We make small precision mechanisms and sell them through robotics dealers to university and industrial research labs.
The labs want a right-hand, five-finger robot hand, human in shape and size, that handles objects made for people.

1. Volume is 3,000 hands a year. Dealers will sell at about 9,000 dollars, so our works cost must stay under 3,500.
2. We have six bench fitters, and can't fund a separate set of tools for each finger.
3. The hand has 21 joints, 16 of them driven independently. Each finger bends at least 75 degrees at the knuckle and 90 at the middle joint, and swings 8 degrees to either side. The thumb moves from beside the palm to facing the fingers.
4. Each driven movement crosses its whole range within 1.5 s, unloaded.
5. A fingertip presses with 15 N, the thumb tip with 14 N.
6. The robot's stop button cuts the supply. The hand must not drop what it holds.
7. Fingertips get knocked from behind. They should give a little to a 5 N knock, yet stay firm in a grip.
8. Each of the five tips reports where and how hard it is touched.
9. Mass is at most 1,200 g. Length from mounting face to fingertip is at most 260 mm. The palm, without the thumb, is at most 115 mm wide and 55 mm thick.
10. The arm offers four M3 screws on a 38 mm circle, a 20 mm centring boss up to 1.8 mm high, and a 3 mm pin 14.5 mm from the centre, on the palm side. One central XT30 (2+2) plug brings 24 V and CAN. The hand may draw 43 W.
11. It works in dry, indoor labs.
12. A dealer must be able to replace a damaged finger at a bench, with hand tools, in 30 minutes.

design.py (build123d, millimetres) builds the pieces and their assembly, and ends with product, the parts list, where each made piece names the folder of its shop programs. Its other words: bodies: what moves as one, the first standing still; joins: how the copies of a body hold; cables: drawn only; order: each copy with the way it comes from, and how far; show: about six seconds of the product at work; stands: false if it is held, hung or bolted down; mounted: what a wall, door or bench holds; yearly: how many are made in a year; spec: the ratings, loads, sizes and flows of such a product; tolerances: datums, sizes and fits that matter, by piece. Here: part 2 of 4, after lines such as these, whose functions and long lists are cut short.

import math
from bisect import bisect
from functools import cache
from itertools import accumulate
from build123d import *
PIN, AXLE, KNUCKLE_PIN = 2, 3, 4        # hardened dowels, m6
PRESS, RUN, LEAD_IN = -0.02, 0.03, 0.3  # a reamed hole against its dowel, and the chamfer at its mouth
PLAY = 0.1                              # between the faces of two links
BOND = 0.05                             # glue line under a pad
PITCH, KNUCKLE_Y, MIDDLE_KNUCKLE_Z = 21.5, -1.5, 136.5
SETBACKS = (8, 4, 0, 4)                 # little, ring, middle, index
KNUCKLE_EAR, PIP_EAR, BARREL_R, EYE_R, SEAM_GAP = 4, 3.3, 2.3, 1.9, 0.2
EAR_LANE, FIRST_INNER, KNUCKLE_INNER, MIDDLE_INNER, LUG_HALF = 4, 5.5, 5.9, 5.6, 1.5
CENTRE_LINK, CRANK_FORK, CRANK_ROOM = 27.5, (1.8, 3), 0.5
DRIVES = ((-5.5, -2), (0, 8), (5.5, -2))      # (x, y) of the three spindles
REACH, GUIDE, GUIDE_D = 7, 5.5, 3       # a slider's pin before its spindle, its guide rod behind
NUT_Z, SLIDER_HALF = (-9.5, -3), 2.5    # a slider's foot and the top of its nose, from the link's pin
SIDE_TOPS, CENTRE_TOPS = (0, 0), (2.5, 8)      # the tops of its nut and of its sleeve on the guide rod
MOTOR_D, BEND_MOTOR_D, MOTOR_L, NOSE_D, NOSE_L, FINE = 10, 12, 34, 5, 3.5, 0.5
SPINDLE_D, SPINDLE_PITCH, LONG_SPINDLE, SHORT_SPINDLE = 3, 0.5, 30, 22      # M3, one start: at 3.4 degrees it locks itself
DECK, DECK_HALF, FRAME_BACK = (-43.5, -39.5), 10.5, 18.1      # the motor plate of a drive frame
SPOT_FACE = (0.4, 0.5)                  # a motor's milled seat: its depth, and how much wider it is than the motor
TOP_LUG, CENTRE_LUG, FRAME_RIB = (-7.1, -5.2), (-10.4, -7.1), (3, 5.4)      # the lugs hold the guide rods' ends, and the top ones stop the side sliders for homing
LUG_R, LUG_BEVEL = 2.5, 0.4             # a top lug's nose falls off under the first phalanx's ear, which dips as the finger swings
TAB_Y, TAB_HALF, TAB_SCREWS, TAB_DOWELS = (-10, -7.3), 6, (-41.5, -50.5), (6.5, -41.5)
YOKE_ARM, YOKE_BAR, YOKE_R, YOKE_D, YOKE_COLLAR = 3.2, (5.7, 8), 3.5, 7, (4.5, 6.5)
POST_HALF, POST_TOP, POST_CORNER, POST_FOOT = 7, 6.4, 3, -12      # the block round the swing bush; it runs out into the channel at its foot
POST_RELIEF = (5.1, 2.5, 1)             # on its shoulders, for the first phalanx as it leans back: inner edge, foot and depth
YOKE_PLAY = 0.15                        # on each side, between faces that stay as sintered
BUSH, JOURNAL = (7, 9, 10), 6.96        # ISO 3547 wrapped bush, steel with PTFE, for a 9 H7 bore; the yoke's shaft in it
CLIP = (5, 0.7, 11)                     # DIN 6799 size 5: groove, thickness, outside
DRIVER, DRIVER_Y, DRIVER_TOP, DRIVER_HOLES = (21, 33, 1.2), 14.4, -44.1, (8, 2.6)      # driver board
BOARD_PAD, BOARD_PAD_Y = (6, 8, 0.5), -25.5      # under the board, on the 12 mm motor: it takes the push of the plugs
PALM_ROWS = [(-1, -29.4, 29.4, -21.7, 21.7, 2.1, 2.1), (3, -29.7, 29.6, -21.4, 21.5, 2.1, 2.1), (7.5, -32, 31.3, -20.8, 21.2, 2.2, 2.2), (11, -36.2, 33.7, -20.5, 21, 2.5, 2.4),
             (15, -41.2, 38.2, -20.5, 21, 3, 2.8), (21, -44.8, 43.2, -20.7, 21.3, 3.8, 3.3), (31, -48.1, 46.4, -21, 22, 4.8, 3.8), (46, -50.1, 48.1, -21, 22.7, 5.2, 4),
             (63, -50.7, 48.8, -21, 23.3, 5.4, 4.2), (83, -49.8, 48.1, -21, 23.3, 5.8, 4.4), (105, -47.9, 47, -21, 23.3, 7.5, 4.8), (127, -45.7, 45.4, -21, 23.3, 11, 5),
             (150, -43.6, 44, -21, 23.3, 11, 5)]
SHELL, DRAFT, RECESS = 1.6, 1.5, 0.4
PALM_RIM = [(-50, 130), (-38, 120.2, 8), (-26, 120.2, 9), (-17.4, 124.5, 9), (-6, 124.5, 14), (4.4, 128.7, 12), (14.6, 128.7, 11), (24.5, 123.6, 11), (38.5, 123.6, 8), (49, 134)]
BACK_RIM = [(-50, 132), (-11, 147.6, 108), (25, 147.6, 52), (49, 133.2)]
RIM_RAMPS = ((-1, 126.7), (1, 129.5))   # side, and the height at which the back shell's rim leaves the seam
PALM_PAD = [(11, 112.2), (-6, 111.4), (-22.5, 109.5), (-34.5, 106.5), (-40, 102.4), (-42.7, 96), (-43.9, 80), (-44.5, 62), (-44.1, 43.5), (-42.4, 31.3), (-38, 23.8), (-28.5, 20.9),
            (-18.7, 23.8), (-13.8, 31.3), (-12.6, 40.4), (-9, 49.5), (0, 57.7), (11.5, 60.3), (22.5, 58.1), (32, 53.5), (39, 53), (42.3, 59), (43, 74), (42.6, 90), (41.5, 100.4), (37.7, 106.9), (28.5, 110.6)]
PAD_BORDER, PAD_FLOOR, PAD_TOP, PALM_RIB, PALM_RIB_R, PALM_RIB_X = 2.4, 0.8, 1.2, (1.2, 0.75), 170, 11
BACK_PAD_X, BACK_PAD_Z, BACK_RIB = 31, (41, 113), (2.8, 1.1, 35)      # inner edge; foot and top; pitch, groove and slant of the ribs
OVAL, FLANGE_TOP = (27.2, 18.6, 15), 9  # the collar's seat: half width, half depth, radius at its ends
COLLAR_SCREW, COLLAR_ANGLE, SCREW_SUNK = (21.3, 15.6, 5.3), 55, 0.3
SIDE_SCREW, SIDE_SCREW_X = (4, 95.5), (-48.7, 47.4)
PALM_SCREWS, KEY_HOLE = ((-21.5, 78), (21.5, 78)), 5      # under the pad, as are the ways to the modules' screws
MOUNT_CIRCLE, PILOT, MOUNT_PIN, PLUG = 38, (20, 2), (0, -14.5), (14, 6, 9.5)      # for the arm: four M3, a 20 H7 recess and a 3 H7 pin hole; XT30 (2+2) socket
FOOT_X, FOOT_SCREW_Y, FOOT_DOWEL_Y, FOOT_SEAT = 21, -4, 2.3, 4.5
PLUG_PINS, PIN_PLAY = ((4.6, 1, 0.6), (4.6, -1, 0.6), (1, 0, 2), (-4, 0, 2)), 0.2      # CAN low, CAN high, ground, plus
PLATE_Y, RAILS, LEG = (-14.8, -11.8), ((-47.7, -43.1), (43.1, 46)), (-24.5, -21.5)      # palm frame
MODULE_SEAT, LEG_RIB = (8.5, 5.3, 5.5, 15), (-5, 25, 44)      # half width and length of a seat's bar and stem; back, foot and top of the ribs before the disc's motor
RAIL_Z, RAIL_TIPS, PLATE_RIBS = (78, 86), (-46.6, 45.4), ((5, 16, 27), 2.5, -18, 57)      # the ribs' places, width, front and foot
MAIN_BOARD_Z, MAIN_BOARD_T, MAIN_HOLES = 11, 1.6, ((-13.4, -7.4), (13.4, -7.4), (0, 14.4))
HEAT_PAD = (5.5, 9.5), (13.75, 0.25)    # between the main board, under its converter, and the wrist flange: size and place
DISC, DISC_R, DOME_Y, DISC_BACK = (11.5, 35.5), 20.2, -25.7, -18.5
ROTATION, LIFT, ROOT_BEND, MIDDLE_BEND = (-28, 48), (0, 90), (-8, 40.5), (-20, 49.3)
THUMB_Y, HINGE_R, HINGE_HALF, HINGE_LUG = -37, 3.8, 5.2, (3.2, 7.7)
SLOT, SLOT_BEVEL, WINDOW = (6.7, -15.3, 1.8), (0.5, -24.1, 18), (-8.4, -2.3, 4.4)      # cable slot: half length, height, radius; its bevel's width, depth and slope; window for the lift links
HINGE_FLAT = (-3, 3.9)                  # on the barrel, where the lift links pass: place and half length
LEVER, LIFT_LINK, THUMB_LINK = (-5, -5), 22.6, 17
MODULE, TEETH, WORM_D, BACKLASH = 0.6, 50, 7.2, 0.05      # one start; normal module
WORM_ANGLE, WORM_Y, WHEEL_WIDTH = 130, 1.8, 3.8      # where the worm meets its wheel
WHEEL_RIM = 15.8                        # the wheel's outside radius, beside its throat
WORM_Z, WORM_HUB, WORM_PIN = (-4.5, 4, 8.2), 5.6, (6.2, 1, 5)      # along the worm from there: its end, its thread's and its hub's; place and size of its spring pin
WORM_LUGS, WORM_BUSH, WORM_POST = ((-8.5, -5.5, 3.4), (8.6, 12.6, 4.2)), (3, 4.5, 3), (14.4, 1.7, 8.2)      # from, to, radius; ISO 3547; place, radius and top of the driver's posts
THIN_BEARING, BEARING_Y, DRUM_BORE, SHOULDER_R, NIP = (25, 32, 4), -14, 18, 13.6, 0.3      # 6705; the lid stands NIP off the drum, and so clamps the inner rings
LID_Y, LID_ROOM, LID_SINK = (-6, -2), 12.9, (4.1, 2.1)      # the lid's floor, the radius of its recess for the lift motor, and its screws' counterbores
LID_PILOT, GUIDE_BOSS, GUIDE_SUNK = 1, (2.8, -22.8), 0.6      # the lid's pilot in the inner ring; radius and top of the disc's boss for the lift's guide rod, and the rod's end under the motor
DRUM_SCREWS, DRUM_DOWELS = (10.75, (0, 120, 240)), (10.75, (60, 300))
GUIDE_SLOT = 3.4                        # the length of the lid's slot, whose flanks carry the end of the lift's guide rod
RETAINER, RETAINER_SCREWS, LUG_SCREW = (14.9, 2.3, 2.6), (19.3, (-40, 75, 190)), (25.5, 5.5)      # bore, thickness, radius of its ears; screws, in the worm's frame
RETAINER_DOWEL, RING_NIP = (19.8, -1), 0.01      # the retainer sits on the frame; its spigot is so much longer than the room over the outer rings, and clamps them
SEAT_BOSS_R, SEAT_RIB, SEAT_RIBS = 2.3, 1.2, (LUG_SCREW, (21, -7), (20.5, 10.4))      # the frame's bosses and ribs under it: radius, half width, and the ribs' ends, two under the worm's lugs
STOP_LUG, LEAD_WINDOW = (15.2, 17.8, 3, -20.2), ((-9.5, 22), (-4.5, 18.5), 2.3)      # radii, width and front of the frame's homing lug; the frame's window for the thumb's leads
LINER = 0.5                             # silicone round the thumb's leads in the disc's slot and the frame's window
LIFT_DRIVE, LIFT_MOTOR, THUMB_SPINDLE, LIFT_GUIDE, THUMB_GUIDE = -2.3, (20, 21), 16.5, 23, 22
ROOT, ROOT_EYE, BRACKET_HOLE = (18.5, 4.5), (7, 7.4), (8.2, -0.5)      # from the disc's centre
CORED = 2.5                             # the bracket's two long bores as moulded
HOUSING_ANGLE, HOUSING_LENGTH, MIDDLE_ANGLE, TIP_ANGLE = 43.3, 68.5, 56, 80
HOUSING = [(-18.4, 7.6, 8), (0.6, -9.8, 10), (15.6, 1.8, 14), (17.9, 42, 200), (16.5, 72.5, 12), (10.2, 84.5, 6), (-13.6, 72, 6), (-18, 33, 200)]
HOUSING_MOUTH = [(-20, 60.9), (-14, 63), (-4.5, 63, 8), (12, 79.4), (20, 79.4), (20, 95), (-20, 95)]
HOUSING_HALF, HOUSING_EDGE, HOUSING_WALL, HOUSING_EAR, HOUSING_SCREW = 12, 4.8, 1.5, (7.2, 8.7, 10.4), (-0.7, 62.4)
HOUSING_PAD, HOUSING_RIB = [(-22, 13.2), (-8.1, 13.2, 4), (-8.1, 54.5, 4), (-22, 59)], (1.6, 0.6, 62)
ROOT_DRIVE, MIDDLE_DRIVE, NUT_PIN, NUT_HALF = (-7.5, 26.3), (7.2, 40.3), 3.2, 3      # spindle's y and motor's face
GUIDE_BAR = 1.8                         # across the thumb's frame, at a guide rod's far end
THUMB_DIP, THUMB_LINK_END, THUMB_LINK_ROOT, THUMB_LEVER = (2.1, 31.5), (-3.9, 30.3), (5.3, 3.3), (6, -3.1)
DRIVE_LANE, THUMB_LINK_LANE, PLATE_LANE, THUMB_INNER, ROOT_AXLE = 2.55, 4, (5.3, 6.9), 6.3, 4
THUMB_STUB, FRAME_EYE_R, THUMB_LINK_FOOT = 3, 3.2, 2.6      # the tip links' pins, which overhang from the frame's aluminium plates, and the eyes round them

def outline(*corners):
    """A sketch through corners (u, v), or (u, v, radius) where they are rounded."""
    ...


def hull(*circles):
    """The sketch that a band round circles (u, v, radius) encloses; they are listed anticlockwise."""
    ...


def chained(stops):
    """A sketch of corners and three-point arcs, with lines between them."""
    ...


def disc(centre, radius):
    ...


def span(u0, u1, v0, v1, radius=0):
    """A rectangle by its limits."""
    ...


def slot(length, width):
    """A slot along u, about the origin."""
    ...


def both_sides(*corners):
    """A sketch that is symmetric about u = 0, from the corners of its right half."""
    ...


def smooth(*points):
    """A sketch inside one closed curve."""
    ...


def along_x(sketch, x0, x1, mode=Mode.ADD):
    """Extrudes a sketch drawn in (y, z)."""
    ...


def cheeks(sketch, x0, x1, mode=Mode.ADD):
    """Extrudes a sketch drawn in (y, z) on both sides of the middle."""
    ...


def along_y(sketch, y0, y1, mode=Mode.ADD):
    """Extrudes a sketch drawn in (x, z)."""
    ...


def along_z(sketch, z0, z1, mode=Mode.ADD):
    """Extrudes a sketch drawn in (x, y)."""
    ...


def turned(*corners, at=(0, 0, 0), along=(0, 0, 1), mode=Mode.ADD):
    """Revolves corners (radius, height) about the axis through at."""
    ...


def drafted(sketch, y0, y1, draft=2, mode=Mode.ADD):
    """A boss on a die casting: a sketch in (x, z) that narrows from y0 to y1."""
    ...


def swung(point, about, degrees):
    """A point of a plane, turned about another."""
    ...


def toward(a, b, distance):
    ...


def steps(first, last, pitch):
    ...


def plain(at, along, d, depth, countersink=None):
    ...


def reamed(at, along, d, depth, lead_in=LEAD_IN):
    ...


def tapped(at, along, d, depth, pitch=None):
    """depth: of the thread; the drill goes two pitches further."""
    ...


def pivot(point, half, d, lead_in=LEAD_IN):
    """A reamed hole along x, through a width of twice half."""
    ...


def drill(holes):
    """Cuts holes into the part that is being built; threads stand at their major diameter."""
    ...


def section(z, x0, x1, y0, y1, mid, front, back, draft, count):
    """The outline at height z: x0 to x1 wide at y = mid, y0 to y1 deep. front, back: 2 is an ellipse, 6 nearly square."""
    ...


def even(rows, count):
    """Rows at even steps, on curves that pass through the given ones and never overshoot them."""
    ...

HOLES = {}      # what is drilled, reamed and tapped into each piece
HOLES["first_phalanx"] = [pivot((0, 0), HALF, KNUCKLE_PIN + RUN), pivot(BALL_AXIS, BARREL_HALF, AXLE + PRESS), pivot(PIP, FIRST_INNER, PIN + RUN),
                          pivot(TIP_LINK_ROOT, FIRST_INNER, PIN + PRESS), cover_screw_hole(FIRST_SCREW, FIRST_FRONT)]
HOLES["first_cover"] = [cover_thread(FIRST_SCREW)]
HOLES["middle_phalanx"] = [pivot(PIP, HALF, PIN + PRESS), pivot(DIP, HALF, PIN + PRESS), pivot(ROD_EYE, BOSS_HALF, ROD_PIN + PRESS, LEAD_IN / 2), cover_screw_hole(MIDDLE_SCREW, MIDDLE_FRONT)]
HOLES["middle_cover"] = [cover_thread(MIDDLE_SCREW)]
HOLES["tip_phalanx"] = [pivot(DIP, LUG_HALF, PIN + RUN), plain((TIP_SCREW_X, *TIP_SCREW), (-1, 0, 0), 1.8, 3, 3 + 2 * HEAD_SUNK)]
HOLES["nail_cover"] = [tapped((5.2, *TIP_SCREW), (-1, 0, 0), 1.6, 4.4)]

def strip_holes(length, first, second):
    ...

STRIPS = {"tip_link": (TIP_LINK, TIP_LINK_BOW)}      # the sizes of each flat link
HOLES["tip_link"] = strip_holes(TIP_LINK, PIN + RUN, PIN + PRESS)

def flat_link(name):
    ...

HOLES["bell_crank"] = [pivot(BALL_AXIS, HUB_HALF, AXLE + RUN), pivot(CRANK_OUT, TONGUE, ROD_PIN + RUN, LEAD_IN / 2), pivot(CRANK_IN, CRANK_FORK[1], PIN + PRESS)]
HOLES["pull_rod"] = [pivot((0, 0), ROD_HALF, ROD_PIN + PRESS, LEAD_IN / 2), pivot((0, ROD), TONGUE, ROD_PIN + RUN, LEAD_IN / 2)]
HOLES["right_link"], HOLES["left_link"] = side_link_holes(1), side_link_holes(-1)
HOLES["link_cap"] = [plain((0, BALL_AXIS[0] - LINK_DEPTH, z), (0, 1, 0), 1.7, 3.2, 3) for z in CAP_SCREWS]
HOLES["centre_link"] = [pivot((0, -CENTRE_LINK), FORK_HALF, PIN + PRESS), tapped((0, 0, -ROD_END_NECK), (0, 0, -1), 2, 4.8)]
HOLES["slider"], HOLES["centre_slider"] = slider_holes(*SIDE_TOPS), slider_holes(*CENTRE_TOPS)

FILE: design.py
def slider_blank(nut, sleeve):
    """Nut, guide sleeve and a nose for the rod end."""
    foot, nose = NUT_Z[0], -REACH - SLIDER_HALF
    with BuildPart() as part:
        along_z(both_sides((SLIDER_HALF, nose, 2), (SLIDER_HALF, GUIDE + SLIDER_HALF, 2)), foot, sleeve)
        step = [(GUIDE - SLIDER_HALF, sleeve), (SLIDER_HALF, nut)] if sleeve > nut else []
        along_x(outline((nose, NUT_Z[1]), (nose, foot + 2), (nose + 4, foot), (10, foot), (10, sleeve), *step, (-SLIDER_HALF, nut), (-3.5, NUT_Z[1])), -3, 3, Mode.INTERSECT)
    return part.part


def make_slider(drilled=True):
    with BuildPart() as part:
        add(slider_blank(*SIDE_TOPS))
        drill(HOLES["slider"] * drilled)
    return part.part


def make_centre_slider(drilled=True):
    with BuildPart() as part:
        add(slider_blank(*CENTRE_TOPS))
        drill(HOLES["centre_slider"] * drilled)
    return part.part


YOKE_HALF, CLIP_Y = KNUCKLE_INNER - YOKE_PLAY, FRAME_BACK + 0.05
HOLES["knuckle_yoke"] = [pivot((0, 0), YOKE_HALF, KNUCKLE_PIN + PRESS)]


def make_knuckle_yoke(drilled=True, stock=0.0):
    r, groove, (collar, front) = JOURNAL / 2 + stock, CLIP_Y + CLIP[1] + 0.05, YOKE_COLLAR
    head = YOKE_D / 2 - 0.15
    with BuildPart() as part:
        along_x(disc((0, 0), YOKE_R) + span(0, YOKE_BAR[1], -YOKE_R, YOKE_R), -YOKE_HALF, YOKE_HALF)
        along_z(span(-YOKE_ARM, YOKE_ARM, -6, YOKE_BAR[0], 1), -4, 4, Mode.SUBTRACT)
        turned((0, front), (collar, front), (collar, YOKE_BAR[1]), (r, YOKE_BAR[1]), (r, CLIP_Y), (CLIP[0] / 2, CLIP_Y), (CLIP[0] / 2, groove),
               (head, groove), (head, groove + 0.6), (head - 0.3, groove + 0.9), (0, groove + 0.9), along=(0, 1, 0))
        along_x(outline((YOKE_BAR[0], YOKE_R - 1.2), (front, YOKE_R), (YOKE_BAR[0], YOKE_R)), -CRANK_FORK[0], CRANK_FORK[0], Mode.SUBTRACT)      # room for the rod end
        drill(HOLES["knuckle_yoke"] * drilled)
    return part.part


GUIDES = [(x, y + GUIDE) for x, y in DRIVES]
DRIVER_SCREWS = [(side * DRIVER_HOLES[0], DRIVER_TOP - DRIVER_HOLES[1]) for side in (-1, 1)]
MOTOR_SEATS = [(x, y, d + SPOT_FACE[1]) for (x, y), d in zip(DRIVES, (MOTOR_D, BEND_MOTOR_D, MOTOR_D))]
DECK_UNDER = DECK[0] - SPOT_FACE[0]
HOLES["drive_frame"] = [
    *[tapped((x, y, DECK[0]), (0, 0, 1), NOSE_D, 5, FINE) for x, y in DRIVES],
    *[reamed((x, y, DECK_UNDER), (0, 0, 1), GUIDE_D + PRESS, 5.9) for x, y in GUIDES],
    reamed((*GUIDES[1], CENTRE_LUG[0]), (0, 0, 1), GUIDE_D + PRESS, 3.3, 0),      # in line, through the hole in the plate
    *[reamed((x, y, TOP_LUG[1]), (0, 0, -1), GUIDE_D + PRESS, 3.5, 0) for x, y in GUIDES[::2]],
    reamed((0, FRAME_BACK, 0), (0, -1, 0), BUSH[1], BUSH[2] + 1.5),
    *[tapped((0, TAB_Y[0], z), (0, 1, 0), 2.5, 5.5) for z in TAB_SCREWS],
    *[reamed((side * TAB_DOWELS[0], TAB_Y[0], TAB_DOWELS[1]), (0, 1, 0), PIN + RUN, 3.8) for side in (-1, 1)],
    *[tapped((x, DRIVER_Y, z), (0, -1, 0), 1.6, 5.3) for x, z in DRIVER_SCREWS]]


def make_drive_frame(drilled=True, stock=0.0):
    """Carries a finger's three screw drives, their guide rods and the swing bush."""
    rib_front, web, front = GUIDES[0][1] + 2.8, GUIDES[1][1] + 2.8, TAB_Y[0] - stock
    post_front, (inner, foot, depth) = YOKE_BAR[1] + PLAY, POST_RELIEF
    with BuildPart() as part:
        along_z(both_sides((DECK_HALF, TAB_Y[0], 2), (DECK_HALF, DRIVER_Y), (6.5, FRAME_BACK)) + span(2 - DECK_HALF, DECK_HALF - 2, front, 0), DECK_UNDER, DECK[1])
        for x, y, d in MOTOR_SEATS * drilled:
            along_z(disc((x, y), d / 2), DECK_UNDER, DECK[0], Mode.SUBTRACT)
        along_z(span(-FRAME_RIB[1], FRAME_RIB[1], rib_front, FRAME_BACK), DECK[1], TOP_LUG[1])      # a channel behind the sliders
        along_z(span(-FRAME_RIB[0], FRAME_RIB[0], 0, web), DECK[1], TOP_LUG[1], Mode.SUBTRACT)
        along_z(span(-FRAME_RIB[0], FRAME_RIB[0], GUIDES[1][1] - 2.8, web), *CENTRE_LUG)
        for x, y in GUIDES[::2]:
            along_z(hull((x, y, LUG_R), (math.copysign(FRAME_RIB[1] - 0.4, x), 11, 1.8)), *TOP_LUG)
            along_x(outline((y - LUG_R, TOP_LUG[1] - LUG_BEVEL), (y, TOP_LUG[1]), (y - LUG_R, TOP_LUG[1])), x - 3, x + 3, Mode.SUBTRACT)
        along_y(both_sides((FRAME_RIB[0], TOP_LUG[0]), (FRAME_RIB[0], POST_FOOT), (FRAME_RIB[1], POST_FOOT), (POST_HALF, TOP_LUG[0]), (POST_HALF, POST_TOP, POST_CORNER)),
                post_front, FRAME_BACK)      # post
        cheeks(outline((post_front, foot), (post_front + depth, POST_TOP), (post_front, POST_TOP)), inner, POST_HALF, Mode.SUBTRACT)
        along_y(both_sides((TAB_HALF, TAB_SCREWS[1] - 3, 2), (TAB_HALF, DECK_UNDER)), front, TAB_Y[1])      # tab for the palm frame
        along_z(outline((-2.6, TAB_Y[1]), (2.6, TAB_Y[1]), (1.1, -5.3), (-1.1, -5.3)), TAB_SCREWS[1] - 3, DECK_UNDER)
        for x, z in DRIVER_SCREWS:
            along_y(hull((x, z, 1.9), (x, DECK[0], 1.9)), DRIVER_Y - 4.5, DRIVER_Y)
        drill(HOLES["drive_frame"] * drilled)
    return part.part


# ================================================================ palm
@cache
def palm_skin(proud=0.0):
    """The palm's outer body, or the body so far outside it (inside, if negative)."""
    rows = [(z, x0, x1, y0, y1, 0, front, back) for z, x0, x1, y0, y1, front, back in PALM_ROWS]
    rows = even(rows, 36)
    grown = []
    for k, row in enumerate(rows):
        a, b = rows[max(k - 1, 0)], rows[min(k + 1, len(rows) - 1)]
        grown.append([row[0], *(row[i] + (-1) ** i * proud * math.hypot(1, (b[i] - a[i]) / (b[0] - a[0])) for i in range(1, 5)), *row[5:]])
    return Solid.make_loft([section(*row, DRAFT, 26) for row in grown])


def oval_sizes(less):
    """Half width and depth of the collar's seat, its two radii, and the point where they meet."""
    a, b, r = (size - less for size in OVAL)
    big = ((a - r) ** 2 + b * b - r * r) / (2 * (b - r))
    return a, b, r, big, toward((0, b - big), (a - r, 0), big)


def oval(less=0.0):
    """The collar's seat, of four arcs."""
    a, b, _, _, (u, v) = oval_sizes(less)
    return chained([tuple(map(Vector, arc)) for arc in (((u, -v), (a, 0), (u, v)), ((u, v), (0, b), (-u, v)), ((-u, v), (-a, 0), (-u, -v)), ((-u, -v), (0, -b), (u, -v)))])


def above_rim(points, side, fall):
    """What is cut off above a shell's rim; side: -1 the palm, 1 the back; fall: its draft."""
    sketch = outline((-80, points[0][1]), *points, (80, points[-1][1]), (80, 190), (-80, 190))
    way = Vector(0, side, -math.tan(math.radians(fall)))
    return Solid.extrude((Plane.XZ * sketch).face().moved(Location(-way)), way * 60)


def rim_ramp(side, foot):
    """The slope by which the back shell's rim rises from the seam."""
    face = (Plane.YZ.offset(side * 30) * outline((-2, foot - 1.3), (16, foot + 10.4), (16, 190), (-2, 190))).face()
    return Solid.extrude(face, (side * 50, 0, 0))


def collar_hole(x_side, y_side):
    """Where a collar screw enters, and its way."""
    x, y, z = COLLAR_SCREW
    return (x_side * x, y_side * y, z), (-x_side * math.cos(math.radians(COLLAR_ANGLE)), -y_side * math.sin(math.radians(COLLAR_ANGLE)), 0)


def sunk_hole(at, along, depth, sunk=SCREW_SUNK):
    return plain(at, along, 2.2, depth, 4 + 2 * sunk)


def shell_half(side):
    """All that lies on one side of the seam, above the collar's drafted end."""
    sketch = outline((0, 0), (side * 30, 30 * math.tan(math.radians(DRAFT)) / 2), (side * 30, 160), (0, 160))
    return Solid.extrude((Plane.YZ.offset(-60) * sketch).face(), (120, 0, 0))


def half_shell(side):
    """Starts a shell: the skin on one side of the seam, hollowed down to the collar's seat."""
    slope = math.tan(math.radians(DRAFT))
    add(palm_skin() & shell_half(side))
    floor = along_x(both_sides((0, FLANGE_TOP - 1), (30, FLANGE_TOP - 1 + 30 * slope), (30, 160)), -60, 60, Mode.PRIVATE)
    add(palm_skin(-SHELL) & floor, mode=Mode.SUBTRACT)
    along_z(oval(), -2, FLANGE_TOP + 1, Mode.SUBTRACT)


MODULE_SCREWS = [((k - 1.5) * PITCH, MIDDLE_KNUCKLE_Z - setback + z) for k, setback in enumerate(SETBACKS) for z in TAB_SCREWS]
HOLES["palm_shell"] = [*[sunk_hole(*collar_hole(side, -1), 5) for side in (-1, 1)], *[sunk_hole((x, PALM_ROWS[-1][3] + RECESS, z), (0, 1, 0), 7.5, 0.1) for x, z in PALM_SCREWS],
                       *[plain((x, PALM_ROWS[-1][3] + RECESS, z), (0, 1, 0), KEY_HOLE, 3) for x, z in MODULE_SCREWS]]


def make_palm_shell(drilled=True):
    with BuildPart() as part:
        half_shell(-1)
        add(above_rim(PALM_RIM, -1, 2), mode=Mode.SUBTRACT)
        add(along_y(smooth(*PALM_PAD), -25, -5, Mode.PRIVATE) - palm_skin(-RECESS), mode=Mode.SUBTRACT)      # recess for the pad
        along_y(disc(DISC, DISC_R + 0.4), -25, -10, Mode.SUBTRACT)
        for screw in PALM_SCREWS:
            drafted(disc(screw, 2.8), -20, PLATE_Y[0], 3)
        drill(HOLES["palm_shell"] * drilled)
    return part.part


def inset(points, distance):
    """Points of a closed curve, moved inward; they are listed anticlockwise."""
    return [swung(toward(p, (p[0] + b[0] - a[0], p[1] + b[1] - a[1]), distance), p, 90) for a, p, b in zip(points[-1:] + points[:-1], points, points[1:] + points[:1])]


def make_palm_pad():
    pitch, width = PALM_RIB
    arcs = [chained([tuple(Vector(PALM_RIB_X + u, z + rise - PALM_RIB_R + math.sqrt(PALM_RIB_R ** 2 - u * u)) for u in us) for rise, us in ((0, (-70, 0, 70)), (width, (70, 0, -70)))]).face()
            for z in steps(29.4, 108.6, pitch)]
    ribs = Sketch(arcs) & smooth(*inset(PALM_PAD, PAD_BORDER))
    with BuildPart() as part:
        along_y(Sketch([rib for rib in ribs.faces() if rib.area > 2]), -25, -5)
        add(palm_skin(PAD_TOP), mode=Mode.INTERSECT)
        add(along_y(smooth(*inset(PALM_PAD, 2 * BOND)), -25, -5, Mode.PRIVATE) & palm_skin(PAD_FLOOR))
        add(palm_skin(BOND - RECESS), mode=Mode.SUBTRACT)
    return part.part

def back_pad_room(side, less=0.0):
    """The corner of the back that a pad covers: one outline seen from behind, another from the side."""
    (foot, top), x = BACK_PAD_Z, BACK_PAD_X + less
    middle = (PALM_ROWS[8][1] + PALM_ROWS[8][2]) / 2
    behind = outline(*[(middle + side * u, *rest) for u, *rest in ((x, foot + less, 5), (60, foot + 6 + less), (60, top - 8 - less), (x, top - less, 6))])
    beside = outline((30, foot - 7 + less), (30, top + 8 - less), (15 + less, top - 3 - less, 8), (5.5 + less, foot + 20, 16), (14 + less, foot + 2 + less, 6))
    return Solid.extrude((Plane.XZ * behind).face(), (0, 30, 0)) & Solid.extrude((Plane.YZ * beside).face(), (side * 60, 0, 0))


HOLES["back_shell"] = [*[sunk_hole(*collar_hole(side, 1), 5) for side in (-1, 1)], *[sunk_hole((x, *SIDE_SCREW), (-math.copysign(1, x), 0, 0), 3, 0.05) for x in SIDE_SCREW_X]]


def make_back_shell(drilled=True):
    with BuildPart() as part:
        half_shell(1)
        add(above_rim(BACK_RIM, 1, 1.5), mode=Mode.SUBTRACT)
        for side, foot in RIM_RAMPS:
            add(rim_ramp(side, foot), mode=Mode.SUBTRACT)
            add(back_pad_room(side) - palm_skin(-RECESS), mode=Mode.SUBTRACT)
        drill(HOLES["back_shell"] * drilled)
    return part.part


def back_pad(side):
    pitch, groove, slant = BACK_RIB
    rise = 40 * math.tan(math.radians(slant))
    blades = Sketch([outline((side * 20, z + rise), (side * 60, z), (side * 60, z + groove), (side * 20, z + rise + groove)).face() for z in steps(22, 100, pitch)])
    with BuildPart() as part:
        add(back_pad_room(side, 2) & palm_skin(0.8))
        along_y(blades, 0, 30, Mode.SUBTRACT)
        add(back_pad_room(side, 2 * BOND) & palm_skin(0.35))
        add(palm_skin(BOND - RECESS), mode=Mode.SUBTRACT)
    return part.part


def make_left_back_pad():
    return back_pad(-1)


def make_right_back_pad():
    return back_pad(1)


def around(centre, pattern):
    return [swung((centre[0] + pattern[0], centre[1]), centre, angle) for angle in pattern[1]]


def by_worm(out, along):
    """A point of the worm's frame as (x, z): out from the disc's centre toward the worm, and along the worm toward its motor."""
    return swung((DISC[0] + out, DISC[1] + along), DISC, WORM_ANGLE)


BOSS_R, BOSS_Y = THIN_BEARING[1] / 2 + 2.2, (BEARING_Y - 1.2, LID_Y[0] + 1)
RETAINER_HOLES, SEAT_DOWEL = [*around((0, 0), RETAINER_SCREWS), LUG_SCREW], by_worm(*RETAINER_DOWEL)
SEAT_Y = KNUCKLE_Y + TAB_Y[0]
SEAT_TOPS = [((k - 1.5) * PITCH, MIDDLE_KNUCKLE_Z - setback + DECK[1] + 1) for k, setback in enumerate(SETBACKS)]
MODULE_DOWELS = [(x + side * TAB_DOWELS[0], top - 1 - DECK[1] + TAB_DOWELS[1]) for x, top in SEAT_TOPS for side in (-1, 1)]
FOOT_SCREWS, FOOT_DOWELS = ([(side * FOOT_X, y) for side in (-1, 1)] for y in (FOOT_SCREW_Y, FOOT_DOWEL_Y))
HOLES["palm_frame"] = [
    *[plain((x, PLATE_Y[0], z), (0, 1, 0), 2.7, 4.8) for x, z in MODULE_SCREWS],
    *[reamed((x, SEAT_Y, z), (0, -1, 0), PIN + PRESS, 6) for x, z in MODULE_DOWELS],
    *[tapped((x, PLATE_Y[0], z), (0, 1, 0), 2, 4) for x, z in PALM_SCREWS],
    *[tapped((x, BOSS_Y[1], z), (0, -1, 0), 2, 5.5) for x, z in (by_worm(*hole) for hole in RETAINER_HOLES)],
    reamed((SEAT_DOWEL[0], BOSS_Y[1], SEAT_DOWEL[1]), (0, -1, 0), PIN + PRESS, 5),
    *[tapped((*screw, FLANGE_TOP), (0, 0, 1), 4, 9.5) for screw in FOOT_SCREWS],
    *[reamed((*dowel, FLANGE_TOP), (0, 0, 1), AXLE + RUN, 5) for dowel in FOOT_DOWELS],
    tapped((RAIL_TIPS[0] - 0.3, *SIDE_SCREW), (1, 0, 0), 2, 4.8), tapped((RAIL_TIPS[1] + 0.2, *SIDE_SCREW), (-1, 0, 0), 2, 3.8)]


def lead_window(less=0.0):
    return hull(*[(*end, LEAD_WINDOW[2] - less) for end in LEAD_WINDOW[:2]])


def make_window_liner():
    """Keeps the thumb's leads off the edges of the frame's window, beside which their loop rolls."""
    with BuildPart() as part:
        along_y(lead_window(), *PLATE_Y)
        along_y(lead_window(-LINER), PLATE_Y[1], PLATE_Y[1] + LINER)      # flange
        along_y(lead_window(LINER), -20, 0, Mode.SUBTRACT)
    return part.part


def make_palm_frame(drilled=True, stock=0.0):
    """Carries the finger modules and the thumb's bearings, and stands on the wrist flange."""
    tops = [(max(-41, min(x + side * PITCH / 2, 41)), top) for x, top in reversed(SEAT_TOPS) for side in (1, -1)]
    (low, high), (ribs, width, front, foot), (back, rib_foot, rib_top) = RAIL_Z, PLATE_RIBS, LEG_RIB
    bar_half, bar, stem_half, stem = MODULE_SEAT
    with BuildPart() as part:
        along_y(outline((-21.5, FLANGE_TOP), (20.5, FLANGE_TOP), (31, 24, 8), (35, 58, 20), (41, 72, 6), *tops, (-41, 70, 6), (-30, 50, 10), (-27, 17, 6)), *PLATE_Y)
        for x in [side * rib for rib in ribs for side in (-1, 1)]:      # ribs that carry the fingers' moment
            top = MIDDLE_KNUCKLE_Z - SETBACKS[int(x // PITCH) + 2] + DECK[1]
            along_x(outline((PLATE_Y[0], foot), (front, foot + 4), (front, top - 12), (PLATE_Y[0], top - 4)), x - width / 2, x + width / 2)
        for x, top in SEAT_TOPS:      # milled seats of the finger modules
            along_y(span(x - bar_half, x + bar_half, top - bar, top) + span(x - stem_half, x + stem_half, top - stem, top), PLATE_Y[1], SEAT_Y + stock)
        along_y(disc(DISC, BOSS_R), BOSS_Y[0], BOSS_Y[1] + stock)      # the retainer's seat, milled with the bore: ring, bosses and ribs
        for hole in (*RETAINER_HOLES, RETAINER_DOWEL):
            along_y(disc(by_worm(*hole), SEAT_BOSS_R), PLATE_Y[1], BOSS_Y[1] + stock)
        for end in SEAT_RIBS:
            along_y(hull((*toward(DISC, by_worm(*end), BOSS_R - 1), SEAT_RIB), (*by_worm(*end), SEAT_RIB)), PLATE_Y[1], BOSS_Y[1] + stock)
        along_y(Pos(*DISC) * Rot(0, 0, ROTATION[0] - 1) * span(0, STOP_LUG[2], *STOP_LUG[:2]), STOP_LUG[3], BOSS_Y[0])      # meets the disc's rib a degree beyond its range
        for side, (x0, x1), tip in zip((-1, 1), RAILS, RAIL_TIPS):      # rails for the back shell
            outer, inner = (x0, x1) if side < 0 else (x1, x0)
            along_z(outline((side * 39, PLATE_Y[0]), (side * 43.3, PLATE_Y[0] + 0.8), (outer, -6), (outer, 7), (inner, 7), (inner, PLATE_Y[1]), (side * 39, PLATE_Y[1])), low, high)
            along_y(outline((inner, high), (outer, high), (tip, SIDE_SCREW[1] + 2.5), (inner, SIDE_SCREW[1] + 2.5)), -6, 7)
            along_z(outline((side * 17.5, PLATE_Y[1]), (side * 24.5, PLATE_Y[1]), (side * 24.5, 5, 2), (side * 17.5, 5, 2)), FLANGE_TOP, 17)      # foot
        for heel, lane in (((5, 17), LEG), ((PLATE_Y[1], 19), (-ribs[1] - width / 2, -ribs[1] + width / 2))):      # two ribs on both faces lead that moment past the disc's motor
            along_x(outline((PLATE_Y[0], 14), (PLATE_Y[1], 17), heel, (back, rib_foot), (back, rib_top), (PLATE_Y[1], rib_top + 6), (PLATE_Y[0], foot + 14), (front, foot + 4), (front, 22)), *lane)
        along_x(span(PLATE_Y[1], BOSS_Y[1] - 1.5, 17, 23), 17.5, 24.5)
        along_y(lead_window(), -20, 0, Mode.SUBTRACT)
        along_y(disc(DISC, THIN_BEARING[1] / 2 - 1.2), -20, 0, Mode.SUBTRACT)
        along_y(disc(DISC, THIN_BEARING[1] / 2 - stock), BEARING_Y + stock, 0, Mode.SUBTRACT)      # seat of two 6705 and of the retainer's spigot
        if stock:
            extrude(part.faces().filter_by(Axis.Z).group_by(Axis.Z)[0], stock, dir=(0, 0, -1))
        else:
            turned((0, 0), (THIN_BEARING[1] / 2 + LEAD_IN, 0), (THIN_BEARING[1] / 2, -LEAD_IN), (0, -LEAD_IN), at=(DISC[0], BOSS_Y[1], DISC[1]), along=(0, 1, 0), mode=Mode.SUBTRACT)
        drill(HOLES["palm_frame"] * drilled)
    return part.part


MOUNT_HOLES = around((0, 0), (MOUNT_CIRCLE / 2, (45, 135, 225, 315)))
PLUG_ROOM, FLANGE_POCKET, BOARD_BOSS_R = (PLUG[0] / 2 + 1.5, PLUG[1] / 2 + 1.5, 3.5), (10.5, 10, 3.5, 3.5), 2.4
FOOT_HOLE, FOOT_BORE = 4.5, 8      # for ISO 4762 M4
HOLES["wrist_flange"] = [*[tapped(tuple(Vector(at) + Vector(way) * 2.6), way, 2, 6.5) for at, way in (collar_hole(x, y) for y in (-1, 1) for x in (-1, 1))],
                         *[reamed((*dowel, FLANGE_TOP), (0, 0, -1), AXLE + PRESS, 5) for dowel in FOOT_DOWELS], reamed((*MOUNT_PIN, 0), (0, 0, 1), AXLE, 5)]


def make_wrist_flange():
    """The face that bolts to the arm."""
    with BuildPart() as part:
        along_z(oval(PLAY / 2), 0, FLANGE_TOP)
        for centre in MAIN_HOLES:
            along_z(disc(centre, BOARD_BOSS_R), FLANGE_TOP, MAIN_BOARD_Z)
        x, y, radius, floor = FLANGE_POCKET
        along_z(span(-x, x, -y, y, radius), floor, FLANGE_TOP, Mode.SUBTRACT)
        x, y, radius = PLUG_ROOM
        along_z(span(-x, x, -y, y, radius), 0, floor, Mode.SUBTRACT)
        drill([tapped((*centre, 0), (0, 0, 1), 3, FLANGE_TOP + 1) for centre in MOUNT_HOLES])
        drill([tapped((*centre, MAIN_BOARD_Z), (0, 0, -1), 2, 5.5) for centre in MAIN_HOLES])
        turned((0, 0), (PILOT[0] / 2 + LEAD_IN, 0), (PILOT[0] / 2, LEAD_IN), (PILOT[0] / 2, PILOT[1]), (0, PILOT[1]), mode=Mode.SUBTRACT)
        for screw in FOOT_SCREWS:
            along_z(disc(screw, FOOT_HOLE / 2), 0, FLANGE_TOP, Mode.SUBTRACT)
            along_z(disc(screw, FOOT_BORE / 2), 0, FOOT_SEAT, Mode.SUBTRACT)
        drill(HOLES["wrist_flange"])
    return part.part


MAIN_OUTLINE = [(17, -10.5, 1), (17, 5.4, 1), (25.6, 5.4, 1), (25.6, 11.7, 1), (14.5, 17.5, 1)]


def make_main_board():
    with BuildPart() as part:
        along_z(both_sides(*MAIN_OUTLINE), 0, MAIN_BOARD_T)
        for centre in MAIN_HOLES:
            along_z(disc(centre, 1.1), 0, MAIN_BOARD_T, Mode.SUBTRACT)
        for x, y, d in PLUG_PINS:
            along_z(disc((x, y), (d + PIN_PLAY) / 2), 0, MAIN_BOARD_T, Mode.SUBTRACT)
    return part.part


def make_heat_pad():
    """Leads the converter's heat into the wrist flange."""
    width, depth = HEAT_PAD[0]
    with BuildPart() as part:
        along_z(span(-width / 2, width / 2, -depth / 2, depth / 2), 0, MAIN_BOARD_Z - FLANGE_TOP)
    return part.part


def make_driver_board():
    width, length, thickness = DRIVER
    with BuildPart() as part:
        along_z(span(-width / 2, width / 2, -length, 0, 1), 0, thickness)
        for side in (-1, 1):
            along_z(disc((side * DRIVER_HOLES[0], -DRIVER_HOLES[1]), 0.9), 0, thickness, Mode.SUBTRACT)
    return part.part


def make_board_pad():
    width, length, thickness = BOARD_PAD
    with BuildPart() as part:
        along_z(span(-width / 2, width / 2, -length / 2, length / 2), -thickness, 0)
    return part.part


# ================================================================ thumb base; x and z count from the disc's centre
LEAD_ANGLE = math.asin(MODULE / WORM_D)      # 4.8 degrees: the worm locks itself
WHEEL_R, WORM_LEAD = MODULE * TEETH / 2 / math.cos(LEAD_ANGLE), math.pi * MODULE / math.cos(LEAD_ANGLE)
WORM_OUT, THROAT_R, HOB_R = WHEEL_R + WORM_D / 2, WORM_D / 2 - MODULE, WORM_D / 2 + 1.25 * MODULE      # the wheel's tips and roots curve round the worm with these radii
WHEEL_Y, FLANK = (WORM_Y - WHEEL_WIDTH / 2, WORM_Y + WHEEL_WIDTH / 2), 20


def wheel_gap(rise):
    """A gap of the worm wheel, so far beside the worm's axis, as a hob of the worm's size rolls it out; it lies along x."""
    slope, twist = math.tan(math.radians(FLANK)), WORM_LEAD / math.tau
    deep, shallow = math.sqrt(HOB_R ** 2 - rise ** 2), WORM_OUT - WHEEL_RIM - 0.05

    def cut(side, reach, rolling=True):
        """The point of the wheel that the hob's flank cuts at reach before the worm's axis."""
        r, out = math.hypot(reach, rise), WORM_OUT - reach
        along = side * (WORM_LEAD / 4 + BACKLASH / 2 - (r - WORM_D / 2) * slope) - twist * math.atan2(rise, reach)
        touch = (WHEEL_R - out) / (side * slope * reach / r - twist * rise / r ** 2) if rolling else 0
        return Vector(swung((out, touch), (0, 0), math.degrees((along - touch) / WHEEL_R)))

    low, high = ([cut(side, deep + (shallow - deep) * k / 4) for k in range(5)] for side in (-1, 1))
    with BuildSketch() as sketch:
        with BuildLine():
            Polyline(low[0], cut(-1, deep, False), cut(1, deep, False), high[0])
            add([Edge.make_spline(flank, parameters=list(range(len(flank)))) for flank in (low, high)])
            Line(low[-1], high[-1])
        make_face()
    return Plane.XZ.offset(-WORM_Y - rise) * sketch.sketch


def dome(under=0.0):
    """Half of the disc's section as (radius, y)."""
    r, top = DISC_R - under, DOME_Y + under
    return chained([tuple(map(Vector, stop)) for stop in (((0, top), (7, top + 0.3), (14, top + 1.3)), ((14, top + 1.3), (r - 1.6, top + 3.2 - under / 3), (r, -20)),
                                                          ((r, DISC_BACK + under),), ((0, DISC_BACK + under),))])


def cable_slot(less=0.0):
    half, z, radius = SLOT
    return hull((radius - half, z, radius - less), (half - radius, z, radius - less))


def make_slot_liner():
    """Keeps the thumb's leads off the edges of the disc's slot."""
    with BuildPart() as part:
        along_y(cable_slot() - cable_slot(LINER), -28, -19)
        revolve(dome(SLOT_BEVEL[0] + 0.2), Axis.Y, mode=Mode.INTERSECT)
        revolve(dome(SHELL + 0.6), Axis.Y, mode=Mode.SUBTRACT)
    return part.part


HOLES["thumb_disc"] = [reamed((0, THUMB_Y, HINGE_LUG[1]), (0, 0, -1), AXLE + PRESS, 17), *[tapped((x, DISC_BACK, z), (0, -1, 0), 2, 4.2) for x, z in around((0, 0), DRUM_SCREWS)],
                       *[reamed((x, DISC_BACK, z), (0, -1, 0), PIN + PRESS, 4.4) for x, z in around((0, 0), DRUM_DOWELS)],
                       reamed((LIFT_DRIVE + GUIDE, GUIDE_BOSS[1], 0), (0, -1, 0), GUIDE_D + PRESS, 4.4)]      # the last holds the lift's guide rod, behind the bracket


def slot_bevel():
    """The bevel round the cable slot, square to the dome."""
    (half, z, radius), (width, y, slope) = SLOT, SLOT_BEVEL
    mouth = Plane((0, y, z), x_dir=(1, 0, 0), z_dir=(0, -math.cos(math.radians(slope)), -math.sin(math.radians(slope))))
    reach = half - radius + width
    loft([mouth.offset(rise) * hull((-reach, 0, radius + width + rise), (reach, 0, radius + width + rise)) for rise in (-1.2, 0.5)], ruled=True, mode=Mode.SUBTRACT)


def make_thumb_disc(drilled=True):
    lug = HINGE_LUG[0]
    with BuildPart() as part:
        revolve(dome(), Axis.Y)
        revolve(dome(SHELL), Axis.Y, mode=Mode.SUBTRACT)
        along_y(cable_slot(), -28, -19, Mode.SUBTRACT)
        slot_bevel()
        add(along_y(span(-SHELL, 0, STOP_LUG[0], DISC_R), DOME_Y, DISC_BACK, Mode.PRIVATE) & revolve(dome(), Axis.Y, mode=Mode.PRIVATE))      # rib for homing
        for z0, z1 in ((HINGE_HALF + PLAY, HINGE_LUG[1]), (-HINGE_LUG[1], -HINGE_HALF - PLAY)):
            along_z(disc((0, THUMB_Y), lug) + span(-lug, lug, THUMB_Y, DOME_Y + 1.2), z0, z1)
        for boss in around((0, 0), DRUM_SCREWS) + around((0, 0), DRUM_DOWELS):
            along_y(disc(boss, 2.5), DOME_Y + 1.6, DISC_BACK)
        along_y(disc((LIFT_DRIVE + GUIDE, 0), GUIDE_BOSS[0]), DOME_Y + 1, GUIDE_BOSS[1])
        along_y(span(WINDOW[0], WINDOW[1], -WINDOW[2], WINDOW[2], 0.6), -28, -20, Mode.SUBTRACT)
        drill(HOLES["thumb_disc"] * drilled)
    return part.part


DRUM_END = LID_Y[0] - LID_PILOT - NIP
DRUM = [(DRUM_BORE / 2, DISC_BACK), (SHOULDER_R, DISC_BACK), (SHOULDER_R, BEARING_Y), (THIN_BEARING[0] / 2, BEARING_Y), (THIN_BEARING[0] / 2, DRUM_END - LEAD_IN),
        (THIN_BEARING[0] / 2 - LEAD_IN, DRUM_END), (DRUM_BORE / 2, DRUM_END)]
HOLES["thumb_drum"] = [*[plain((x, DRUM_END, z), (0, -1, 0), 2.2, 14) for x, z in around((0, 0), DRUM_SCREWS)],
                       *[reamed((x, DISC_BACK, z), (0, 1, 0), PIN + RUN, 13) for x, z in around((0, 0), DRUM_DOWELS)]]


def make_thumb_drum():
    """The thumb's hollow shaft."""
    with BuildPart() as part:
        turned(*DRUM, along=(0, 1, 0))
        drill(HOLES["thumb_drum"])
    return part.part


WORM_GROOVE = WORM_LEAD / 2 - 2.5 * MODULE * math.tan(math.radians(FLANK))      # the width of its floor
HOLES["worm"] = [plain((0, WORM_HUB / 2, WORM_PIN[0]), (0, -1, 0), WORM_PIN[1], WORM_HUB + 1)]


def make_worm():
    """Right-handed."""
    (end, neck, top), root, tip = WORM_Z, WORM_D / 2 - 1.25 * MODULE, WORM_D / 2 + MODULE
    flare = (tip + 0.2 - root) * math.tan(math.radians(FLANK))
    groove = Plane.XZ * outline((root, -WORM_GROOVE / 2), (tip + 0.2, -WORM_GROOVE / 2 - flare), (tip + 0.2, WORM_GROOVE / 2 + flare), (root, WORM_GROOVE / 2))
    turn = Solid.sweep(groove.face(), Wire([Edge.make_helix(WORM_LEAD, WORM_LEAD, root)]), is_frenet=True)
    with BuildPart() as part:
        turned(((AXLE + RUN) / 2, end), (root, end), (tip, end + tip - root), (tip, neck), (WORM_HUB / 2, neck), (WORM_HUB / 2, top), ((AXLE + RUN) / 2, top))
        for k in range(-3, 3):
            add(turn.moved(Location((0, 0, k * WORM_LEAD))), mode=Mode.SUBTRACT)
        drill(HOLES["worm"])
    return part.part


PILOT_R, PILOT_END = (THIN_BEARING[0] - RUN) / 2, LID_Y[0] - LID_PILOT
LID = [(0, LID_Y[0]), (DRUM_BORE / 2, LID_Y[0]), (DRUM_BORE / 2, PILOT_END), (PILOT_R - LEAD_IN, PILOT_END), (PILOT_R, PILOT_END + LEAD_IN), (PILOT_R, LID_Y[0]), (SHOULDER_R, LID_Y[0]),
       (SHOULDER_R, WHEEL_Y[0]), (WHEEL_RIM, WHEEL_Y[0]), (WHEEL_RIM, WHEEL_Y[1]), (0, WHEEL_Y[1])]
HOLES["drum_lid"] = [tapped((LIFT_DRIVE, LID_Y[1], 0), (0, -1, 0), NOSE_D, 5, FINE), plain((LIFT_DRIVE + GUIDE, LID_Y[0], 0), (0, 1, 0), GUIDE_D - 0.2, 1, GUIDE_SLOT + 2 * LEAD_IN),      # lead-in for the guide rod
                     *[reamed((x, PILOT_END, z), (0, 1, 0), PIN + RUN, 6.5) for x, z in around((0, 0), DRUM_DOWELS)],
                     *[plain((x, LID_Y[1] - LID_SINK[1], z), (0, -1, 0), 2.2, 4.4) for x, z in around((0, 0), DRUM_SCREWS)]]


def make_drum_lid():
    """Clamps the bearings' inner rings and carries the lift drive."""
    reach = WHEEL_WIDTH / 2 + 0.05
    gap = Solid.make_loft([wheel_gap(reach * k / 2).face().outer_wire() for k in range(-2, 3)])
    with BuildPart() as part:
        turned(*LID, along=(0, 1, 0))
        revolve(disc((WORM_OUT, WORM_Y), THROAT_R), Axis.Y, mode=Mode.SUBTRACT)
        add([gap.rotate(Axis.Y, -WORM_ANGLE - 360 * k / TEETH) for k in range(TEETH)], mode=Mode.SUBTRACT)
        along_y(disc((0, 0), LID_ROOM), LID_Y[1], WHEEL_Y[1], Mode.SUBTRACT)
        for centre in around((0, 0), DRUM_SCREWS):
            along_y(disc(centre, LID_SINK[0] / 2), LID_Y[1] - LID_SINK[1], LID_Y[1], Mode.SUBTRACT)
        along_y(Pos(LIFT_DRIVE + GUIDE, 0) * Rot(0, 0, 90) * slot(GUIDE_SLOT, GUIDE_D + RUN), *LID_Y, Mode.SUBTRACT)
        drill(HOLES["drum_lid"])
    return part.part


RETAINER_Y, SPIGOT_END = (BOSS_Y[1], BOSS_Y[1] + RETAINER[1]), LID_Y[0] - RING_NIP
DRIVER_POSTS = [(WORM_OUT + side * DRIVER_HOLES[0], WORM_POST[0]) for side in (-1, 1)]
HOLES["bearing_retainer"] = [*[plain((x, RETAINER_Y[1], z), (0, -1, 0), 2.2, 3.5) for x, z in RETAINER_HOLES],
                             tapped((WORM_OUT, WORM_Y, WORM_LUGS[1][1]), (0, 0, -1), NOSE_D, 5, FINE), reamed((WORM_OUT, WORM_Y, WORM_LUGS[0][0]), (0, 0, 1), WORM_BUSH[1], 4.5),
                             *[tapped((x, WORM_POST[2], z), (0, -1, 0), 1.6, 5.3) for x, z in DRIVER_POSTS],
                             reamed((RETAINER_DOWEL[0], RETAINER_Y[0], RETAINER_DOWEL[1]), (0, 1, 0), PIN + RUN, 3.8)]


def make_bearing_retainer(drilled=True, stock=0.0):
    """Clamps the bearings' outer rings, and carries the worm, its motor and the thumb's driver board. Its x points at the worm, its z along it."""
    (bore, _, ear), (under, top), (_, post, post_top) = RETAINER, RETAINER_Y, WORM_POST
    (end, _, small), (_, face, large) = WORM_LUGS
    with BuildPart() as part:
        base = disc((0, 0), BOSS_R) + outline((14, end), (WORM_OUT + small, end), (WORM_OUT + small, 0), (LUG_SCREW[0] + ear, LUG_SCREW[1] - 2), (DRIVER_POSTS[1][0] + post, WORM_POST[0]),
                                              (DRIVER_POSTS[1][0] - post, WORM_POST[0]), (DRIVER_POSTS[1][0] - post, face - SPOT_FACE[0]), (10, face - SPOT_FACE[0]))
        along_y(base + [disc(hole, ear) for hole in RETAINER_HOLES], under - stock, top)
        along_y(disc((0, 0), (THIN_BEARING[1] - RUN) / 2 + stock), SPIGOT_END - stock, under)      # spigot
        for z0, z1, r in WORM_LUGS:
            along_z(disc((WORM_OUT, WORM_Y), r) + span(WORM_OUT - r, WORM_OUT + r, under, WORM_Y), z0, z1 - SPOT_FACE[0] * (z1 == face))
        along_z(disc((WORM_OUT, WORM_Y), large), face - 1, face + stock)      # the motor's seat
        for centre in DRIVER_POSTS:
            along_y(disc(centre, post), under - stock, post_top)
        along_y(disc((0, 0), bore), -10, top, Mode.SUBTRACT)
        drill(HOLES["bearing_retainer"] * drilled)
    return part.part


LEVER_EYE = (LEVER[0], THUMB_Y + LEVER[1])
HOLES["thumb_bracket"] = [reamed((0, THUMB_Y, HINGE_HALF), (0, 0, -1), AXLE + RUN, 12), reamed((*LEVER_EYE, SLIDER_HALF), (0, 0, -1), PIN + RUN, 6.5),
                          reamed((ROOT[0], THUMB_Y - 5.2, ROOT[1]), (0, 1, 0), ROOT_AXLE + RUN, 12), reamed((ROOT_EYE[0], THUMB_Y - SLIDER_HALF, ROOT_EYE[1]), (0, 1, 0), PIN + RUN, 6.5)]

def make_thumb_bracket(drilled=True):
    with BuildPart() as part:
        along_z(disc((0, THUMB_Y), HINGE_R), -HINGE_HALF, HINGE_HALF)
        along_z(span(-HINGE_R, HINGE_FLAT[0], THUMB_Y - HINGE_R, THUMB_Y + HINGE_R), -HINGE_FLAT[1], HINGE_FLAT[1], Mode.SUBTRACT)
        along_z(hull((0, THUMB_Y, 2.8), (*LEVER_EYE, 2.5)), -1.4, 1.4)      # lever
        along_z(disc(LEVER_EYE, EYE_R), -SLIDER_HALF, SLIDER_HALF)
        along_y(hull((5.2, -5.2, 1.6), (14, -2.4, 1.5), (*ROOT, 4), (*ROOT_EYE, 2.4), (5.2, 3.5, 1.6)), THUMB_Y - SLIDER_HALF, THUMB_Y + SLIDER_HALF)
        along_y(span(2, 5, -HINGE_HALF, HINGE_HALF), THUMB_Y - SLIDER_HALF, THUMB_Y + SLIDER_HALF)
        along_y(disc(ROOT, 3.4), THUMB_Y - PLATE_LANE[0] + PLAY, THUMB_Y + PLATE_LANE[0] - PLAY)
        along_y(disc(BRACKET_HOLE, 2.5), THUMB_Y - 3, THUMB_Y + 3, Mode.SUBTRACT)
        along_y(disc(ROOT, CORED / 2), THUMB_Y - 6, THUMB_Y + 6, Mode.SUBTRACT)
        along_z(disc((0, THUMB_Y), CORED / 2), -HINGE_HALF, HINGE_HALF, Mode.SUBTRACT)
        drill(HOLES["thumb_bracket"] * drilled)
    return part.part


HOLES["thumb_slider"] = [plain((0, 0, -NUT_HALF), (0, 0, 1), SPINDLE_D - SPINDLE_PITCH, 1, SPINDLE_D + 2 * LEAD_IN),      # lead-in for the lift's spindle
                         tapped((0, 0, NUT_HALF), (0, 0, -1), SPINDLE_D, 7.2), reamed((0, GUIDE, NUT_HALF), (0, 0, -1), GUIDE_D + RUN, 7.5), pivot((-NUT_PIN, 0), SLIDER_HALF, PIN + RUN)]


def make_thumb_slider(drilled=True):
    with BuildPart() as part:
        along_z(both_sides((SLIDER_HALF, -NUT_PIN - 2), (SLIDER_HALF, GUIDE + SLIDER_HALF, 2)), -NUT_HALF, NUT_HALF)
        along_x(span(-NUT_PIN - 2, 12, -NUT_HALF, NUT_HALF, 2), -3, 3, Mode.INTERSECT)
        drill(HOLES["thumb_slider"] * drilled)
    return part.part


THUMB_TIP_LINK, THUMB_LINK_HEAD = math.dist(THUMB_LINK_ROOT, THUMB_LINK_END), 3.9
HOLES["lift_link"], HOLES["drive_link"] = (strip_holes(length, PIN + PRESS, PIN + PRESS) for length in (LIFT_LINK, THUMB_LINK))
HOLES["thumb_tip_link"] = strip_holes(THUMB_TIP_LINK, THUMB_STUB + RUN, PIN + PRESS)
STRIPS |= {"lift_link": (LIFT_LINK,), "drive_link": (THUMB_LINK,), "thumb_tip_link": (THUMB_TIP_LINK, 0, THUMB_LINK_HEAD, THUMB_LINK_FOOT)}


def make_lift_link():
    return flat_link("lift_link")


def make_drive_link():
    return flat_link("drive_link")


def make_thumb_tip_link():
    return flat_link("thumb_tip_link")


# ================================================================ thumb housing
THUMB_PIP = (0, HOUSING_LENGTH)


def in_housing(point):
    """A point of the middle phalanx, in the housing's frame."""
    y, z = swung(point, (0, 0), MIDDLE_ANGLE - HOUSING_ANGLE)
    return y, z + HOUSING_LENGTH


FRAME_EYE, FRAME_SPINE = in_housing(THUMB_LINK_ROOT), MIDDLE_DRIVE[0] + GUIDE + SLIDER_HALF
DECK_T = DECK[1] - DECK[0]
GUIDE_ENDS = [(y + GUIDE, z + way * THUMB_GUIDE, way) for (y, z), way in ((ROOT_DRIVE, -1), (MIDDLE_DRIVE, 1))]
HOLES["thumb_frame"] = [
    pivot((0, 0), PLATE_LANE[1], ROOT_AXLE + PRESS), pivot(THUMB_PIP, PLATE_LANE[1], AXLE + PRESS), pivot(FRAME_EYE, PLATE_LANE[1], THUMB_STUB + PRESS),
    plain((PLATE_LANE[1], *in_housing(THUMB_LEVER)), (-1, 0, 0), 2.5, 2 * PLATE_LANE[1] + 1.5),      # the way of the lever's pin
    *[tapped((side * HOUSING_EAR[1], *HOUSING_SCREW), (-side, 0, 0), 2, 4.3) for side in (-1, 1)],
    *[hole for (y, z), way in ((ROOT_DRIVE, -1), (MIDDLE_DRIVE, 1))
      for hole in (tapped((0, y, z), (0, 0, way), NOSE_D, 5, FINE), reamed((0, y + GUIDE, z), (0, 0, way), GUIDE_D + PRESS, THUMB_GUIDE + 1.3))]]


def make_thumb_frame(drilled=True):
    """Two side plates, tied by the plates of two motors and by a bar at each guide rod's end.
    The cutter may leave corners of 1.5 beside the links; the motors' seats are faced from the frame's ends."""
    (root_y, root_z), (middle_y, middle_z), spine = ROOT_DRIVE, MIDDLE_DRIVE, FRAME_SPINE - 2.85
    with BuildPart() as part:
        cheeks(hull((0, 0, 4.2), (spine, middle_z + 2, 2.8), (spine, GUIDE_ENDS[1][1] - 1, 2.8), (*FRAME_EYE, FRAME_EYE_R), (*THUMB_PIP, 3.3), (root_y - 2, root_z - 2, 2.8)), *PLATE_LANE)
        for y, z0 in ((root_y, root_z - DECK_T), (middle_y, middle_z)):
            along_z(span(-PLATE_LANE[0], PLATE_LANE[0], y - 4.4, y + GUIDE + SLIDER_HALF), z0, z0 + DECK_T)
        for y, z, way in GUIDE_ENDS:
            along_z(span(-PLATE_LANE[0], PLATE_LANE[0], y - SLIDER_HALF, y + SLIDER_HALF), *sorted((z, z - way * GUIDE_BAR)))
        cheeks(disc(HOUSING_SCREW, 2), PLATE_LANE[1], HOUSING_EAR[1])
        drill(HOLES["thumb_frame"] * drilled)
    return part.part


ROOT_AXLE_HALF = PLATE_LANE[1] + PLAY


def make_root_axle():
    r, half = ROOT_AXLE / 2, ROOT_AXLE_HALF
    with BuildPart() as part:
        turned((1, -half), (r - 0.3, -half), (r, 0.3 - half), (r, half - 0.3), (r - 0.3, half), (1, half))
    return part.part


@cache
def housing_skin(proud=0.0):
    """The front half of the thumb housing's outer body, or the body so far outside it."""
    with BuildPart() as part:
        with BuildSketch(Plane.YZ):
            add(outline(*HOUSING))
            offset(amount=proud)
        extrude(amount=HOUSING_HALF + proud, dir=(1, 0, 0), taper=DRAFT)
        fillet(part.faces().sort_by(Axis.X)[-1].edges(), HOUSING_EDGE + proud)
    return part.part


def housing_mouths():
    """The openings for the middle phalanx and for the bracket, drafted toward the face and toward the seam."""
    root = outline((-22, 5.5), (-9.6, 5.5), (-4, -1), (4.8, -2), (6.8, -13), (-22, -13))
    return (Solid.extrude((Plane.YZ.offset(-1) * outline(*HOUSING_MOUTH)).face(), (30, 0, -0.8)),
            Solid.make_loft([(Plane.YZ.offset(x) * (Pos(shift, shift) * root)).face().outer_wire() for x, shift in ((-1, 0.2), (7, -0.2))]))


def housing_holes(side):
    return [sunk_hole((side * HOUSING_HALF, 0, 0), (-side, 0, 0), 6.5, 0.2), sunk_hole((side * HOUSING_HALF, *HOUSING_SCREW), (-side, 0, 0), 4.5, 0.05)]


HOLES["front_housing"], HOLES["rear_housing"] = housing_holes(1), housing_holes(-1)


def housing_ear():
    return hull((*THUMB_PIP, HOUSING_EAR[0]), (-5, 62.5, 2.6), (1, 61, 2.6))


def housing_blank():
    """The half that faces away from the palm, before it is drilled."""
    _, inner, outer = HOUSING_EAR
    with BuildPart() as part:
        add(housing_skin())
        add(housing_skin(-HOUSING_WALL), mode=Mode.SUBTRACT)
        add(along_x(outline(*HOUSING_PAD), -1, 14, Mode.PRIVATE) - housing_skin(-RECESS), mode=Mode.SUBTRACT)      # recess for the pad
        add(list(housing_mouths()), mode=Mode.SUBTRACT)
        along_x(housing_ear(), inner, outer)
        add(along_x(housing_ear(), outer, HOUSING_HALF - 1, Mode.PRIVATE) - housing_mouths()[0])
        turned((0, ROOT_AXLE_HALF), (2.7, ROOT_AXLE_HALF), (3, HOUSING_HALF - 1), (0, HOUSING_HALF - 1), along=(1, 0, 0))
    return part.part


def make_front_housing(drilled=True):
    with BuildPart() as part:
        add(housing_blank())
        drill(HOLES["front_housing"] * drilled)
    return part.part


def make_rear_housing(drilled=True):
    with BuildPart() as part:
        add(mirror(housing_blank(), Plane.YZ, mode=Mode.PRIVATE))
        drill(HOLES["rear_housing"] * drilled)
    return part.part


def make_housing_pad():
    pitch, groove, slant = HOUSING_RIB
    rise = 20 * math.tan(math.radians(90 - slant))
    blades = Sketch([outline((-25, z), (-5, z + rise), (-5, z + rise + groove), (-25, z + groove)).face() for z in steps(6, 54, pitch)])
    corners = [corner[:2] for corner in HOUSING_PAD]
    with BuildPart() as part:
        add(housing_skin(0.7))
        along_x(blades & outline(*[(*p, *c[2:]) for p, c in zip(inset(corners, 1.2), HOUSING_PAD)]), -1, 14, Mode.SUBTRACT)
        add(housing_skin(0.35))
        along_x(outline(*[(*p, *c[2:]) for p, c in zip(inset(corners, 0.2), HOUSING_PAD)]), -1, 14, Mode.INTERSECT)
        add(housing_skin(BOND - RECESS), mode=Mode.SUBTRACT)
        mirror(about=Plane.YZ)
    return part.part
